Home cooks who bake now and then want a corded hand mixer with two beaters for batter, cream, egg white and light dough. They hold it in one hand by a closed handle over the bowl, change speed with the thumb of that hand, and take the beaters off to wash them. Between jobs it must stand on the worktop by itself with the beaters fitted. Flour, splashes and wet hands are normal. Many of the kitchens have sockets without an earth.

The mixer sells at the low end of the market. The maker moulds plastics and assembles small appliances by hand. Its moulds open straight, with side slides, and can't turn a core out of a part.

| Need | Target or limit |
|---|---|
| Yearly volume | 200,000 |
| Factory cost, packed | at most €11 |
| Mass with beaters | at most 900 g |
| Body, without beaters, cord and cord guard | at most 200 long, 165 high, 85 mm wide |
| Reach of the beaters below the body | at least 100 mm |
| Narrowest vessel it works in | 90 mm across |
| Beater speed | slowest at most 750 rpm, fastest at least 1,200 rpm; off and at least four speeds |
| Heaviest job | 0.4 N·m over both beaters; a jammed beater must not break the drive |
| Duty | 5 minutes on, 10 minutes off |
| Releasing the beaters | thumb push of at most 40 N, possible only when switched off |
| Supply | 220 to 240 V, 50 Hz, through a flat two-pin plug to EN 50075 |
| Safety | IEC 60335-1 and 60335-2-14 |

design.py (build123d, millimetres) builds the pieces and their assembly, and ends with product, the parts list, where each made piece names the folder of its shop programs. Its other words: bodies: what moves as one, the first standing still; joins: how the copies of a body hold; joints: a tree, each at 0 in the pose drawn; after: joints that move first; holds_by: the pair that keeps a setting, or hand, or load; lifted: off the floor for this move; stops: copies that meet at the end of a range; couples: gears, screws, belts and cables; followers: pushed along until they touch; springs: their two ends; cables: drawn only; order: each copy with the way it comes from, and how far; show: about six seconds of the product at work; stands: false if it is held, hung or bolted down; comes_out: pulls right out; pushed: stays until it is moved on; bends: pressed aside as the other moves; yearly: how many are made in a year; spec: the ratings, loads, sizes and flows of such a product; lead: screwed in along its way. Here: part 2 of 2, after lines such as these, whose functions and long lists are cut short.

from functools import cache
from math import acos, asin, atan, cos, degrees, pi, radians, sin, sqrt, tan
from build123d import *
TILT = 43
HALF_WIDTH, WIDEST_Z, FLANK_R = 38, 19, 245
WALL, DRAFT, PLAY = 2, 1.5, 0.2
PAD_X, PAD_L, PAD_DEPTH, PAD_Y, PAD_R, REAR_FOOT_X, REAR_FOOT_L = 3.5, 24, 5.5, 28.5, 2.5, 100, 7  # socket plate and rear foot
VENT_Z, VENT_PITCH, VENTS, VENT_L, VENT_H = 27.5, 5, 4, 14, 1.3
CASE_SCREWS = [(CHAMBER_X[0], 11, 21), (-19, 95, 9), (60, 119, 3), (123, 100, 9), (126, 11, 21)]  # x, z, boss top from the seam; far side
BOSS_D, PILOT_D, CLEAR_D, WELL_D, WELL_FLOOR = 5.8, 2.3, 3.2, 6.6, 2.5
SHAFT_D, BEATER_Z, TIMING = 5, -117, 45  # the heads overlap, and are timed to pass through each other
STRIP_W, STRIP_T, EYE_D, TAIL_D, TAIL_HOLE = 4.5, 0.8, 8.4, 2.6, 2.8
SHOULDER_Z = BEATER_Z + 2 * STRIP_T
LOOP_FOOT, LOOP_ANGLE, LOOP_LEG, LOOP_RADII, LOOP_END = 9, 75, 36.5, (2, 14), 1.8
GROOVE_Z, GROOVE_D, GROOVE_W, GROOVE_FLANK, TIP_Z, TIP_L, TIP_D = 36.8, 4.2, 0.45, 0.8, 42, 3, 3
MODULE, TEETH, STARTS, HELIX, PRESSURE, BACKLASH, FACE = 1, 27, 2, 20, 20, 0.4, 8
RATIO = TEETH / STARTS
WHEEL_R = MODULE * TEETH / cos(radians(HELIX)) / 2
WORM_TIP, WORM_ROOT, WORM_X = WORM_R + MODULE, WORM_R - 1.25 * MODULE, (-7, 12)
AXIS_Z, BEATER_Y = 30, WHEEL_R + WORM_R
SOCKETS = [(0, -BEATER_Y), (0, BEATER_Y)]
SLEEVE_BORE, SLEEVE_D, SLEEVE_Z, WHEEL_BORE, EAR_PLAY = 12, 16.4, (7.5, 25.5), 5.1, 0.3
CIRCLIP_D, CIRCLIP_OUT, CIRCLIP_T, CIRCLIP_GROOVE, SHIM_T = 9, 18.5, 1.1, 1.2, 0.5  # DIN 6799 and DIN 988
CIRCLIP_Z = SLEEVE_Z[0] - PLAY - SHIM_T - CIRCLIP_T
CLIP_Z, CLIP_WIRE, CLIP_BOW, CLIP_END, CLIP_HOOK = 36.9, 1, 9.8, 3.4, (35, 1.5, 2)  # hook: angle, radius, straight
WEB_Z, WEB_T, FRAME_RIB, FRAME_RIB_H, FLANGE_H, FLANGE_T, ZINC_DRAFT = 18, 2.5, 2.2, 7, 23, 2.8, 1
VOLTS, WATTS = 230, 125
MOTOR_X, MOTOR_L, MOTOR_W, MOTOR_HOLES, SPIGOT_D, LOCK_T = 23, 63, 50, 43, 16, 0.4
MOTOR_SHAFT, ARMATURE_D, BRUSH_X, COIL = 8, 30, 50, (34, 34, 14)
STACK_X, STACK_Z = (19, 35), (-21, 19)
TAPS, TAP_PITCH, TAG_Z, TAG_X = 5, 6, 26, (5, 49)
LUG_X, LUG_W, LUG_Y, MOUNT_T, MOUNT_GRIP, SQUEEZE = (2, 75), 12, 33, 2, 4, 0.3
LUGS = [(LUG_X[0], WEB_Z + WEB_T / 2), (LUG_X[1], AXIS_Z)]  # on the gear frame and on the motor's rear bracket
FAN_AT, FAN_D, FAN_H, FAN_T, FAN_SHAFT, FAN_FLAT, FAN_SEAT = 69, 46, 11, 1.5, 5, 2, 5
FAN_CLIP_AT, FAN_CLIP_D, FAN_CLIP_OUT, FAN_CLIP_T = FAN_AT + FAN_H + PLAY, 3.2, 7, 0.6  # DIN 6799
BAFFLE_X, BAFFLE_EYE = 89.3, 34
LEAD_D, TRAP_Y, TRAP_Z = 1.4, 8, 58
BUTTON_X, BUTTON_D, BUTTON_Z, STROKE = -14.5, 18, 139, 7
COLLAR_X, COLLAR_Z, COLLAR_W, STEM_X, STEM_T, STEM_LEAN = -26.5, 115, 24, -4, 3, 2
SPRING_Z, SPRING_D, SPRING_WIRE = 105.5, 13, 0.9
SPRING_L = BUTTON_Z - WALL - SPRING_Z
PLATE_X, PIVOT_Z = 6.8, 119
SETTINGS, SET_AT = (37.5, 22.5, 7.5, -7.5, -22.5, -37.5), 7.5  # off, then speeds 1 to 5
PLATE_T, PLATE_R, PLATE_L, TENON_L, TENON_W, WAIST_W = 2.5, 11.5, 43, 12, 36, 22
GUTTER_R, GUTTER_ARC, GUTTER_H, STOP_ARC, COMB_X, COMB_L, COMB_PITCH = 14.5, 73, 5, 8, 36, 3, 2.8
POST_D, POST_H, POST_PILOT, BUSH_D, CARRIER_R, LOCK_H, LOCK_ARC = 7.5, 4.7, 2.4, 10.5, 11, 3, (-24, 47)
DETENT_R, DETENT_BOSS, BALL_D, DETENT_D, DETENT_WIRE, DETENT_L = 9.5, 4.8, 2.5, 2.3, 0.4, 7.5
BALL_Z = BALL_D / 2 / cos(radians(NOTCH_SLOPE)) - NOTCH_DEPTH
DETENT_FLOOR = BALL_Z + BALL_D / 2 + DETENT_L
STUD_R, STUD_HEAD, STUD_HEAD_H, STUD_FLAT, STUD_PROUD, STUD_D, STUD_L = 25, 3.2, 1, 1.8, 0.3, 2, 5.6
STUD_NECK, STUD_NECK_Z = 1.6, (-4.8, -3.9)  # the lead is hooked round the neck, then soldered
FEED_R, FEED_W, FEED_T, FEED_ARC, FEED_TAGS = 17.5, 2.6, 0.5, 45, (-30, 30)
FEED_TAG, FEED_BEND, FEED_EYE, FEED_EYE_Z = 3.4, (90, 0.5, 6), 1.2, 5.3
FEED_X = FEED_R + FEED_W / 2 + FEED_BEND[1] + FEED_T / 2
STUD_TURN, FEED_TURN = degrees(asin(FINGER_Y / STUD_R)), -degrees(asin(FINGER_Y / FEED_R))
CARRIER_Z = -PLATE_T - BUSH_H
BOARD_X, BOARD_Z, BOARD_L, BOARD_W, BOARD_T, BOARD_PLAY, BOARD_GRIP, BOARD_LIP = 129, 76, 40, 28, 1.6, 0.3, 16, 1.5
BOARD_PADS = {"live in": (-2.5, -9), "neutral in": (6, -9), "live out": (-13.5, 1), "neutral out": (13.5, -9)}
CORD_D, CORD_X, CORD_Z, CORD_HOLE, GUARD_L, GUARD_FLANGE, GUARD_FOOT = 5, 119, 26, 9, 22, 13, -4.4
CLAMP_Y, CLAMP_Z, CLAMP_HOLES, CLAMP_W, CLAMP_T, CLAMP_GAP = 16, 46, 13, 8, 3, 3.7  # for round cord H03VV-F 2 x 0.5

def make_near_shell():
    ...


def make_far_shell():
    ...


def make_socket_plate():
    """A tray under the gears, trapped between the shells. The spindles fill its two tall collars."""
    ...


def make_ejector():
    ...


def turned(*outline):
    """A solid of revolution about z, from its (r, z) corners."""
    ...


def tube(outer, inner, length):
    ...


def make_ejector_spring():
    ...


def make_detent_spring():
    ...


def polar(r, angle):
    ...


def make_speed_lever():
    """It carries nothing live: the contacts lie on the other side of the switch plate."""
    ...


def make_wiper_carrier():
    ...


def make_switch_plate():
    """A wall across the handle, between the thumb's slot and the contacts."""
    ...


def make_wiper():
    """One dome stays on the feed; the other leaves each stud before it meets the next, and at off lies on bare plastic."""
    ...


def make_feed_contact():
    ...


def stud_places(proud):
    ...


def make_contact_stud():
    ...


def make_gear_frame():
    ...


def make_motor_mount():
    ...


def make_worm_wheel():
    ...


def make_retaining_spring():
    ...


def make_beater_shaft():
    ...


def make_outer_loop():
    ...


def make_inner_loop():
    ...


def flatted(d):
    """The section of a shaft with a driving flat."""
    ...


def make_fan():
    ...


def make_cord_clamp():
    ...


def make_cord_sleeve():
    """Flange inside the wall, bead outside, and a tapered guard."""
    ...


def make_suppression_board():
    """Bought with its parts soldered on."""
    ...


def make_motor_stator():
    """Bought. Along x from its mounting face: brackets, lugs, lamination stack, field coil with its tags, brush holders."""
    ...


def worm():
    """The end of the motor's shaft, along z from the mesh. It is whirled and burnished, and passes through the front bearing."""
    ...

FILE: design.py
def make_motor_rotor():
    """Bought. Worm, shaft, windings, armature, commutator, and flatted, grooved fan shaft."""
    steps = [(MOTOR_SHAFT, WORM_X[1] - MOTOR_X, FAN_AT), (12, 7.6, MOTOR_L - 7.6),
             (ARMATURE_D - 5, STACK_X[0] - 8, STACK_X[1] + 8), (ARMATURE_D, *STACK_X), (16, BRUSH_X - 5, BRUSH_X + 4)]
    with BuildPart() as rotor:
        for d, x0, x1 in steps:
            with Locations(Plane.YZ.offset((x0 + x1) / 2)):
                Cylinder(d / 2, x1 - x0)
        extrude(Plane.YZ.offset(FAN_AT) * flatted(FAN_SHAFT), FAN_H + 2.5)
        add(Plane.YZ.offset(FAN_CLIP_AT) * tube(MOTOR_SHAFT, FAN_CLIP_D, FAN_CLIP_T + 0.05), mode=Mode.SUBTRACT)
        add(Plane.YZ.offset(-MOTOR_X) * worm())
    return rotor.part

def make_plug():
    """Bought with its cord. Flat 2.5 A plug to EN 50075."""
    with BuildPart() as plug:
        for x, width, height in ((0, 8, 8), (14, 11, 10), (24, 33, 13.7)):
            with BuildSketch(Plane.YZ.offset(x)):
                RectangleRounded(width, height, 3)
        loft(ruled=True)
        with BuildSketch(Plane.YZ.offset(24)):
            Polygon((17.65, 0), (13, 6.85), (-13, 6.85), (-17.65, 0), (-13, -6.85), (13, -6.85), align=None)
        extrude(amount=18)
        with BuildSketch(Plane.YZ.offset(42)), GridLocations(18.6, 0, 2, 1):
            Circle(2)
        extrude(amount=19)
    return plug.part


def make_tapping_screw(length):
    return turned((0, -length), (0.3, -length), (1.45, 2.3 - length), (1.45, 0), (2.75, 0), (2.75, 1.4), (1.8, 2.4), (0, 2.4))


def make_motor_screw():
    return turned((0, -8), (1.5, -8), (1.5, 0), (2.8, 0), (2.8, 1.1), (1.6, 2.4), (0, 2.4))


def make_circlip(groove, outside, thickness):
    with BuildPart() as clip:
        add(tube(outside, groove, thickness))
        with Locations((outside / 2, 0)):
            Box(outside, 0.82 * groove, 2 * thickness, mode=Mode.SUBTRACT)
    return clip.part


TOE_R = LOOP_RADII[0] + STRIP_T
POSE = Pos(0, 0, TOE_R + LOOP_FOOT * sin(radians(TILT)) - (BEATER_Z + TOE_R) * cos(radians(TILT))) * Rot(0, TILT, 0)
MOTOR = POSE * Pos(MOTOR_X, 0, AXIS_Z)
WORM = POSE * Plane((0, 0, AXIS_Z), (0, 1, 0), (-1, 0, 0)).location
SWITCH = POSE * Plane((PLATE_X, 0, PIVOT_Z), (0, 0, -1), (1, 0, 0)).location
LEVER = SWITCH * Rot(0, 0, SET_AT)
FEED = SWITCH * Pos(0, 0, -PLATE_T - FEED_T) * Rot(0, 0, FEED_TURN)
BOARD = POSE * Plane((BOARD_X, 0, BOARD_Z), (0, -1, 0), (-1, 0, 0)).location
CLAMP = POSE * Pos(CORD_X, CLAMP_Y, CLAMP_Z) * Rot(90, 0, 0)
MESHED = 90 - TIMING / 2 - 8 * 360 / TEETH  # the near wheel's eighth gap faces the worm
SPINDLES = [POSE * Pos(*socket) * Rot(0, 0, turn) for socket, turn in zip(SOCKETS, (MESHED, -TIMING - MESHED))]
FLANGE_FACE = MOTOR_X - FLANGE_T + (AXIS_Z - WEB_Z - 2) * tan(radians(ZINC_DRAFT))
HANK, HANK_R, HANK_TURNS, PLUG_AT = (92, 125), 44, 5, (108, 58, 6.85)

if __name__ == "__main__":
    wheel, clip, stud, mount = make_worm_wheel(), make_retaining_spring(), make_contact_stud(), make_motor_mount()
    circlip, shim, lock_washer = make_circlip(CIRCLIP_D, CIRCLIP_OUT, CIRCLIP_T), tube(18, SLEEVE_BORE, SHIM_T), tube(6, CLEAR_D, LOCK_T)
    shaft, outer_loop, inner_loop = make_beater_shaft(), make_outer_loop(), make_inner_loop()
    case_screw, clamp_screw, motor_screw = make_tapping_screw(13), make_tapping_screw(13), make_motor_screw()
    assembly = Compound(children=[
        POSE * make_near_shell(),  # Near shell-1
        POSE * make_far_shell(),  # Far shell-1
        POSE * make_socket_plate(),  # Socket plate-1
        *[POSE * Pos(x, WELL_FLOOR - top, z) * Rot(-90, 0, 0) * case_screw for x, z, top in CASE_SCREWS],  # Case screw
        MOTOR * make_motor_stator(),  # Motor stator-1
        MOTOR * make_motor_rotor(),  # Motor rotor-1
        *[POSE * Pos(x, side * (LUG_Y - MOUNT_GRIP), z) * Rot(-90 * side, 0, 0) * mount for side in (-1, 1) for x, z in LUGS],  # Motor mount
        WORM * Pos(0, 0, -MOTOR_X - FAN_AT - FAN_H) * make_fan(),  # Fan-1
        WORM * Pos(0, 0, -MOTOR_X - FAN_CLIP_AT - FAN_CLIP_T) * make_circlip(FAN_CLIP_D, FAN_CLIP_OUT, FAN_CLIP_T),  # Fan circlip-1
        POSE * make_gear_frame(),  # Gear frame-1
        *[WORM * Pos(side * MOTOR_HOLES / 2, 0, -FLANGE_FACE) * lock_washer for side in (-1, 1)],  # Lock washer
        *[WORM * Pos(side * MOTOR_HOLES / 2, 0, LOCK_T - FLANGE_FACE) * motor_screw for side in (-1, 1)],  # Motor screw
        *[place * wheel for place in SPINDLES],  # Worm wheel
        *[place * Pos(0, 0, CLIP_Z) * clip for place in SPINDLES],  # Retaining spring
        *[place * Pos(0, 0, CIRCLIP_Z + CIRCLIP_T) * shim for place in SPINDLES],  # Thrust washer
        *[place * Pos(0, 0, CIRCLIP_Z) * circlip for place in SPINDLES],  # Circlip
        *[place * Pos(0, 0, SHOULDER_Z) * shaft for place in SPINDLES],  # Beater shaft
        *[place * Pos(0, 0, BEATER_Z) * outer_loop for place in SPINDLES],  # Outer loop
        *[place * Pos(0, 0, BEATER_Z + STRIP_T) * Rot(0, 0, 90) * inner_loop for place in SPINDLES],  # Inner loop
        POSE * make_ejector(),  # Ejector-1
        POSE * Pos(BUTTON_X, 0, SPRING_Z) * make_ejector_spring(),  # Ejector spring-1
        SWITCH * make_switch_plate(),  # Switch plate-1
        FEED * make_feed_contact(),  # Feed contact-1
        *[SWITCH * place * stud for place in stud_places(STUD_PROUD)],  # Contact stud
        LEVER * make_speed_lever(),  # Speed lever-1
        LEVER * Pos(0, 0, CARRIER_Z) * make_wiper_carrier(),  # Wiper carrier-1
        LEVER * Pos(0, 0, CARRIER_Z) * make_wiper(),  # Wiper-1
        LEVER * Pos(DETENT_R, 0, BALL_Z) * Sphere(BALL_D / 2),  # Detent ball-1
        LEVER * Pos(DETENT_R, 0, BALL_Z + BALL_D / 2) * make_detent_spring(),  # Detent spring-1
        LEVER * Pos(0, 0, POST_H + WALL) * tube(9, CLEAR_D, 0.8),  # Lever washer-1
        LEVER * Pos(0, 0, POST_H + WALL + 0.8) * make_tapping_screw(9.5),  # Short screw-1
        *[CLAMP * Pos(side * CLAMP_HOLES / 2, 0, CLAMP_T) * clamp_screw for side in (-1, 1)],  # Clamp screw
        CLAMP * make_cord_clamp(),  # Cord clamp-1
        POSE * Pos(CORD_X, HALF_WIDTH, CORD_Z) * Rot(-90, 0, 0) * make_cord_sleeve(),  # Cord sleeve-1
        BOARD * make_suppression_board(),  # Suppression board-1
        Pos(PLUG_AT) * Rot(0, 0, 180) * make_plug(),  # Plug-1
    ])


def at(x, y, z, place=POSE):
    return list((place * Pos(x, y, z)).position)


def way(x, y, z, place=POSE):
    return list(Vector(at(x, y, z, place)) - place.position)


def cable(d, finish, *points):
    path = [Vector(p) for p in points]
    sides = [(b - a).normalized() for a, b in zip(path, path[1:])]
    ways = [(a + b).normalized() for a, b in zip([sides[0], *sides], [*sides, sides[-1]])]
    return {"d": d, "finish": finish, "through": [["housing", p, w] for p, w in zip(path, ways)]}


def trapped(y):
    """A lead's straight run through the slot in the baffle."""
    return [at(BAFFLE_X + x, y, TRAP_Z) for x in (8, 4, -2, -5)]


def combed(slot):
    """A lead's straight run down through the switch plate's comb."""
    return [at(COMB_X + x, (TAPS / 2 - slot) * COMB_PITCH, 2, SWITCH) for x in (-4, -2, 2, 8)]


def put(*copies, side=None, travel=None):
    return {"put": list(copies), "from": side, "travel": travel} if side else {"put": list(copies)}


def each(name, count):
    return [f"{name}-{k + 1}" for k in range(count)]


def made(name, material, finish, **more):
    return {name: {"folder": name.lower().replace(" ", "_"), "material": material, "finish": finish, **more}}


UP, DOWN, REAR, FRONT, NEAR, FAR = way(0, 0, 1), way(0, 0, -1), way(1, 0, 0), way(-1, 0, 0), [0, -1, 0], [0, 1, 0]
SIDES = [(1, "near", SPINDLES[0]), (2, "far", SPINDLES[1])]
CREAM, GREEN = "#d9d3c3 plastic", "#12896c plastic"

MOTOR_UNIT = f"universal motor {VOLTS} V {WATTS} W, 9000 to 18000 rpm on five field taps, with thermal cut-off and worm shaft"
PAD = {name: at(x, y, BOARD_T, BOARD) for name, (x, y) in BOARD_PADS.items()}

CORD_Y, LEAD_Z = CLAMP_Y + CLAMP_GAP / 2, AXIS_Z + TAG_Z
CORD_END = at(CORD_X, CORD_Y, CLAMP_Z + 8)

product = {
    "name": "Hand mixer",
    "yearly": 200000,
    "pieces": {
        **made("Near shell", "ABS V0", CREAM), **made("Far shell", "ABS V0", CREAM), **made("Socket plate", "ABS V0", CREAM),
        **made("Ejector", "ABS V0", GREEN), **made("Ejector spring", "spring steel", "steel"),
        **made("Speed lever", "ABS V0", GREEN), **made("Detent spring", "spring steel", "steel"),
        **made("Wiper carrier", "PBT-GF30 V0", "black plastic", set=True),
        **made("Switch plate", "PBT-GF30 V0", "black plastic"), **made("Wiper", "phosphor bronze", "bronze", flexible=True),
        **made("Feed contact", "brass C260", "brass", set=True), **made("Contact stud", "brass C260", "brass", set=True),
        **made("Gear frame", "zinc", "zinc"), **made("Motor mount", "rubber NBR", "black rubber"),
        **made("Worm wheel", "acetal (POM)", "white plastic"), **made("Fan", "PA6", "white plastic"),
        **made("Retaining spring", "spring steel", "steel", flexible=True),
        **made("Beater shaft", "stainless steel 304", "polished stainless steel", set=True),
        **made("Outer loop", "stainless steel 304", "polished stainless steel"),
        **made("Inner loop", "stainless steel 304", "polished stainless steel"),
        **made("Cord clamp", "PA6", "white plastic"), **made("Cord sleeve", "TPE", CREAM),
        "Suppression board": {"bought": "suppression board with fuse, X2 capacitor and discharge resistor", "material": "FR4", "finish": "green plastic", "grams": 6},
        "Motor stator": {"bought": MOTOR_UNIT, "material": "steel", "finish": "steel", "grams": 260, "threads": [
            {"male": False, "d": 3, "pitch": 0.5, "from": [0, y, 0], "to": [8, y, 0]} for y in (-MOTOR_HOLES / 2, MOTOR_HOLES / 2)]},
        "Motor rotor": {"bought": MOTOR_UNIT, "material": "steel", "finish": "steel", "grams": 115},
        "Plug": {"bought": "mains plug EN 50075 250 V 2.5 A, moulded on 1.5 m of round cord H03VV-F 2 x 0.5, 5 mm across", "material": "PVC", "finish": CREAM, "grams": 20},
        "Case screw": {"bought": "TAPPING 2.9x13"},
        "Clamp screw": {"bought": "TAPPING 2.9x13"},
        "Short screw": {"bought": "TAPPING 2.9x9.5"},
        "Motor screw": {"bought": "ISO7045 M3x8"},
        "Circlip": {"bought": f"DIN6799 {CIRCLIP_D}"},
        "Fan circlip": {"bought": "DIN6799 3.2"},
        "Detent ball": {"bought": f"BALL {BALL_D}"},
        "Thrust washer": {"bought": "shim washer DIN 988 12x18x0.5", "material": "steel", "finish": "steel"},
        "Lock washer": {"bought": "serrated lock washer DIN 6798 A 3.2x6x0.4", "material": "spring steel", "finish": "zinc steel"},
        "Lever washer": {"bought": "large washer ISO 7093 3.2x9x0.8", "material": "steel", "finish": "zinc steel"},
    },
    "bodies": {
        "housing": ["Far shell-1", "Near shell-1"],
        "rotor": ["Motor rotor-1", "Fan-1", "Fan circlip-1"],
        **{f"{side} wheel": [f"{name}-{k}" for name in ("Worm wheel", "Retaining spring", "Thrust washer", "Circlip")] for k, side, _ in SIDES},
        **{f"{side} beater": [f"{name}-{k}" for name in ("Beater shaft", "Outer loop", "Inner loop")] for k, side, _ in SIDES},
        "ejector": ["Ejector-1"],
        "lever": ["Speed lever-1", "Wiper carrier-1", "Wiper-1", "Detent spring-1", "Lever washer-1", "Short screw-1"],
        "ball": ["Detent ball-1"],
    },
    "joins": [
        ["Fan-1", "Motor rotor-1", "press"],  # a light fit: the flat drives it, and the circlip keeps it on
        ["Wiper carrier-1", "Wiper-1", "stake"], ["Cord sleeve-1", "Far shell-1", "snap"],
        *[[f"Retaining spring-{k}", f"Worm wheel-{k}", "snap"] for k in (1, 2)],
        *[[contact, "Switch plate-1", "stake"] for contact in ("Feed contact-1", *each("Contact stud", TAPS))],
        *[[f"Beater shaft-{k}", f"Outer loop-{k}", "stake"] for k in (1, 2)],  # the inner loop lies between
        *[[f"{name}-{k}", f"Beater shaft-{k}", "weld"] for name in ("Outer loop", "Inner loop") for k in (1, 2)],  # resistance butt welds at the upper ends
    ],
    "joints": [
        {"name": "motor", "type": "hinge", "on": "housing", "moves": "rotor", "at": at(0, 0, 0, MOTOR), "axis": REAR},
        *[{"name": f"{side} wheel", "type": "hinge", "on": "housing", "moves": f"{side} wheel", "at": at(0, 0, WEB_Z, place), "axis": UP}
          for _, side, place in SIDES],
        *[{"name": f"{side} beater", "type": "slide", "on": f"{side} wheel", "moves": f"{side} beater", "at": at(0, 0, WEB_Z, place), "axis": DOWN,
           "range": [0, TIP_Z + PAD_DEPTH], "comes_out": True, "holds_by": [f"Retaining spring-{k}", f"Beater shaft-{k}"]}
          for k, side, place in SIDES],
        {"name": "eject", "type": "slide", "on": "housing", "moves": "ejector", "at": at(BUTTON_X, 0, COLLAR_Z), "axis": DOWN,
         "range": [0, STROKE], "after": {"speed": SETTINGS[0] - SET_AT}, "lifted": True},  # the mixer is switched off and picked up to drop the beaters
        {"name": "speed", "type": "hinge", "on": "housing", "moves": "lever", "at": at(0, 0, CARRIER_Z / 2, SWITCH), "axis": REAR,
         "range": [SETTINGS[-1] - SET_AT, SETTINGS[0] - SET_AT], "holds_by": ["Detent ball-1", "Switch plate-1"]},
        {"name": "detent", "type": "slide", "on": "lever", "moves": "ball", "at": at(DETENT_R, 0, BALL_Z, LEVER), "axis": REAR, "range": [0, 0.8]},
    ],
    "stops": [
        *[{"joint": "eject", "at": end, "between": ["Ejector-1", "Far shell-1"]} for end in (0, STROKE)],  # both shells stop it
        *[{"joint": "speed", "at": SETTINGS[k] - SET_AT, "between": ["Speed lever-1", "Switch plate-1"]} for k in (0, -1)],
        *[{"joint": f"{side} beater", "at": 0, "between": [f"Beater shaft-{k}", f"Worm wheel-{k}"]} for k, side, _ in SIDES],
    ],
    "couples": [{"follows": f"{side} wheel", "drive": "motor", "ratio": sense / RATIO, "starts": STARTS, "between": [f"Worm wheel-{k}", "Motor rotor-1"]}
                for (k, side, _), sense in zip(SIDES, (1, -1))],
    "followers": [
        {"joint": "detent", "between": ["Detent ball-1", "Switch plate-1"], "toward": -1},
        *[{"joint": f"{side} beater", "between": [f"Beater shaft-{k}", "Ejector-1"], "pushed": True} for k, side, _ in SIDES],
    ],
    "bends": [[f"Retaining spring-{k}", f"Beater shaft-{k}"] for k in (1, 2)],
    "springs": [
        {"copy": "Ejector spring-1", "from": ["housing", at(BUTTON_X, 0, SPRING_Z)], "to": ["ejector", at(BUTTON_X, 0, SPRING_Z + SPRING_L)]},
        {"copy": "Detent spring-1", "from": ["ball", at(DETENT_R, 0, BALL_Z + BALL_D / 2, LEVER)],
         "to": ["lever", at(DETENT_R, 0, DETENT_FLOOR, LEVER)]},
    ],
    "cables": [
        cable(CORD_D, CREAM, CORD_END, at(CORD_X, CORD_Y, CLAMP_Z), at(CORD_X, CORD_Y, CLAMP_Z - 7), at(CORD_X, CORD_Y + 4, CORD_Z + 4),
              *[at(CORD_X, HALF_WIDTH + y, CORD_Z) for y in (-7, -4, GUARD_L, GUARD_L + 3)],
              *[Vector(HANK) + Vector(*polar(HANK_R, 45 * k - 45), CORD_D * (HANK_TURNS + 0.5 - k / 8)) for k in range(8 * HANK_TURNS)],
              Vector(PLUG_AT) + Vector(15, 0, 0), PLUG_AT),
        cable(1.8, "brown plastic", CORD_END, at(CORD_X - 1, 8, CLAMP_Z + 14), at(*BOARD_PADS["live in"], 8, BOARD), PAD["live in"]),
        cable(1.8, "blue plastic", CORD_END, at(*BOARD_PADS["neutral in"], 8, BOARD), PAD["neutral in"]),
        # live to the switch's feed, neutral to the motor, and one lead from each stud to its field tap
        cable(LEAD_D, "brown plastic", PAD["live out"], at(*BOARD_PADS["live out"], 11, BOARD), at(112, 11, 64), *trapped(TRAP_Y + LEAD_D),
              at(70, 21, LEAD_Z), at(30, 21, LEAD_Z), at(16, 17, LEAD_Z + 3), *reversed(combed(0)),
              *[at(*polar(FEED_X + r, FEED_TAGS[1]), FEED_EYE_Z + z, FEED) for r, z in ((5, 1.7), (0, 0))]),
        cable(LEAD_D, "blue plastic", PAD["neutral out"], at(*BOARD_PADS["neutral out"], 11, BOARD), *trapped(TRAP_Y), at(TAG_X[1], 0, TAG_Z, MOTOR)),
        *[cable(LEAD_D, "red plastic", at(0, 0, STUD_NECK_Z[0], SWITCH * place), *combed(slot), at(17, y, LEAD_Z + 3), at(TAG_X[0], y, TAG_Z, MOTOR))
          for slot, (place, y) in enumerate(zip(stud_places(STUD_PROUD), range(2 * TAP_PITCH, -3 * TAP_PITCH, -TAP_PITCH)), 1)],
    ],
    "order": [
        put("Far shell-1"),
        put("Cord sleeve-1", side=NEAR, travel=70),
        put("Plug-1", side=FAR, travel=50),  # its cord is threaded in through the sleeve
        put("Cord clamp-1", side=NEAR, travel=50),
        put(*each("Clamp screw", 2), side=NEAR, travel=50),
        put("Suppression board-1", side=NEAR, travel=50),  # board, motor and switch go in with their leads soldered on
        *[{"group": f"{side} wheel", "steps": [put(f"Worm wheel-{k}"), put(f"Retaining spring-{k}", side=way(0, -1, 0, place), travel=25)]}
          for k, side, place in SIDES],
        {"group": "drive", "steps": [
            put("Motor stator-1", "Motor rotor-1"),
            put("Fan-1", side=REAR, travel=15),
            put("Fan circlip-1", side=NEAR, travel=30),
            put("Gear frame-1", side=FRONT, travel=40),
            put(*each("Lock washer", 2), side=FRONT, travel=40),
            put(*each("Motor screw", 2), side=FRONT, travel=40),
            # the wheels are greased, and timed by their keels
            *[{**put(f"@{side} wheel", side=UP, travel=75), "lead": 2 * pi * WHEEL_R / tan(radians(HELIX)), "at": place.position} for _, side, place in SIDES],
            put(*each("Thrust washer", 2), side=DOWN, travel=15),
            *[put(f"Circlip-{k}", side=way(-1, 0, 0, place), travel=20) for k, _, place in SIDES],
            put("Motor mount-1", "Motor mount-2", side=NEAR, travel=10),
            put("Motor mount-3", "Motor mount-4", side=FAR, travel=10),
            put("Socket plate-1", side=DOWN, travel=15)]},
        put("@drive", side=NEAR, travel=60),
        {"group": "carrier", "steps": [put("Wiper carrier-1"), put("Wiper-1", side=REAR, travel=15)]},
        {"group": "lever", "steps": [
            put("Speed lever-1"),
            put("Detent spring-1", side=FRONT, travel=15),
            put("Detent ball-1", side=FRONT, travel=10)]},
        {"group": "switch", "steps": [
            put("Switch plate-1"),
            put("Feed contact-1", *each("Contact stud", TAPS), side=FRONT, travel=20),
            put("@carrier", side=FRONT, travel=15),
            put("@lever", side=REAR, travel=15),
            put("Lever washer-1", side=REAR, travel=10),
            put("Short screw-1", side=REAR, travel=15)]},
        put("@switch", side=NEAR, travel=60),
        {"group": "ejector", "steps": [put("Ejector-1"), put("Ejector spring-1", side=DOWN, travel=100)]},
        put("@ejector", side=NEAR, travel=60),
        put("Near shell-1", side=NEAR, travel=40),
        put(*each("Case screw", len(CASE_SCREWS)), side=FAR, travel=75),
        *[step for k, side, place in SIDES for step in (
            {"group": f"{side} beater", "steps": [
                put(f"Outer loop-{k}"),
                put(f"Inner loop-{k}", side=way(0, 1, 0, place), travel=30),
                put(f"Beater shaft-{k}", side=UP, travel=65)]},
            put(f"@{side} beater", side=DOWN, travel=50))],
    ],
    "show": [
        *[{"move": {"speed": SETTINGS[speed] - SET_AT, "motor": turned_to * RATIO}, "seconds": 0.8, "steady": True}
          for speed, turned_to in ((3, 200), (4, 440), (5, 720), (1, 860), (0, 900))],
        {"move": {"eject": STROKE}, "seconds": 1.5, "steady": True},
        {"move": {"eject": 0}, "seconds": 0.5},
    ],
    "stands": False,  # held by hand at work; between jobs it stands on its heel
    "spec": {
        "volts": VOLTS, "watts": WATTS, "grams": 780,
        "work": [{"drive": "motor", "by": "motor", "out": "near wheel", "travel": 360 / RATIO, "newtons": 300, "rated": 55},
                 {"drive": "eject", "by": "finger", "out": "near beater", "travel": 6, "newtons": 24}],
        "loads": [{"joint": "near wheel", "newton_metres": 0.4}, {"joint": "speed", "newtons": 60},
                  {"on": "Ejector-1", "newtons": 100, "way": DOWN, "at": at(BUTTON_X, 0, BUTTON_Z)},
                  {"on": "Beater shaft-1", "newtons": 50, "way": UP, "at": at(0, -BEATER_Y, BEATER_Z)}],
        "flows": [{"of": "air", "in": at(-27, -15, VENT_Z), "out": at(130, -22, VENT_Z)}],
    },
}
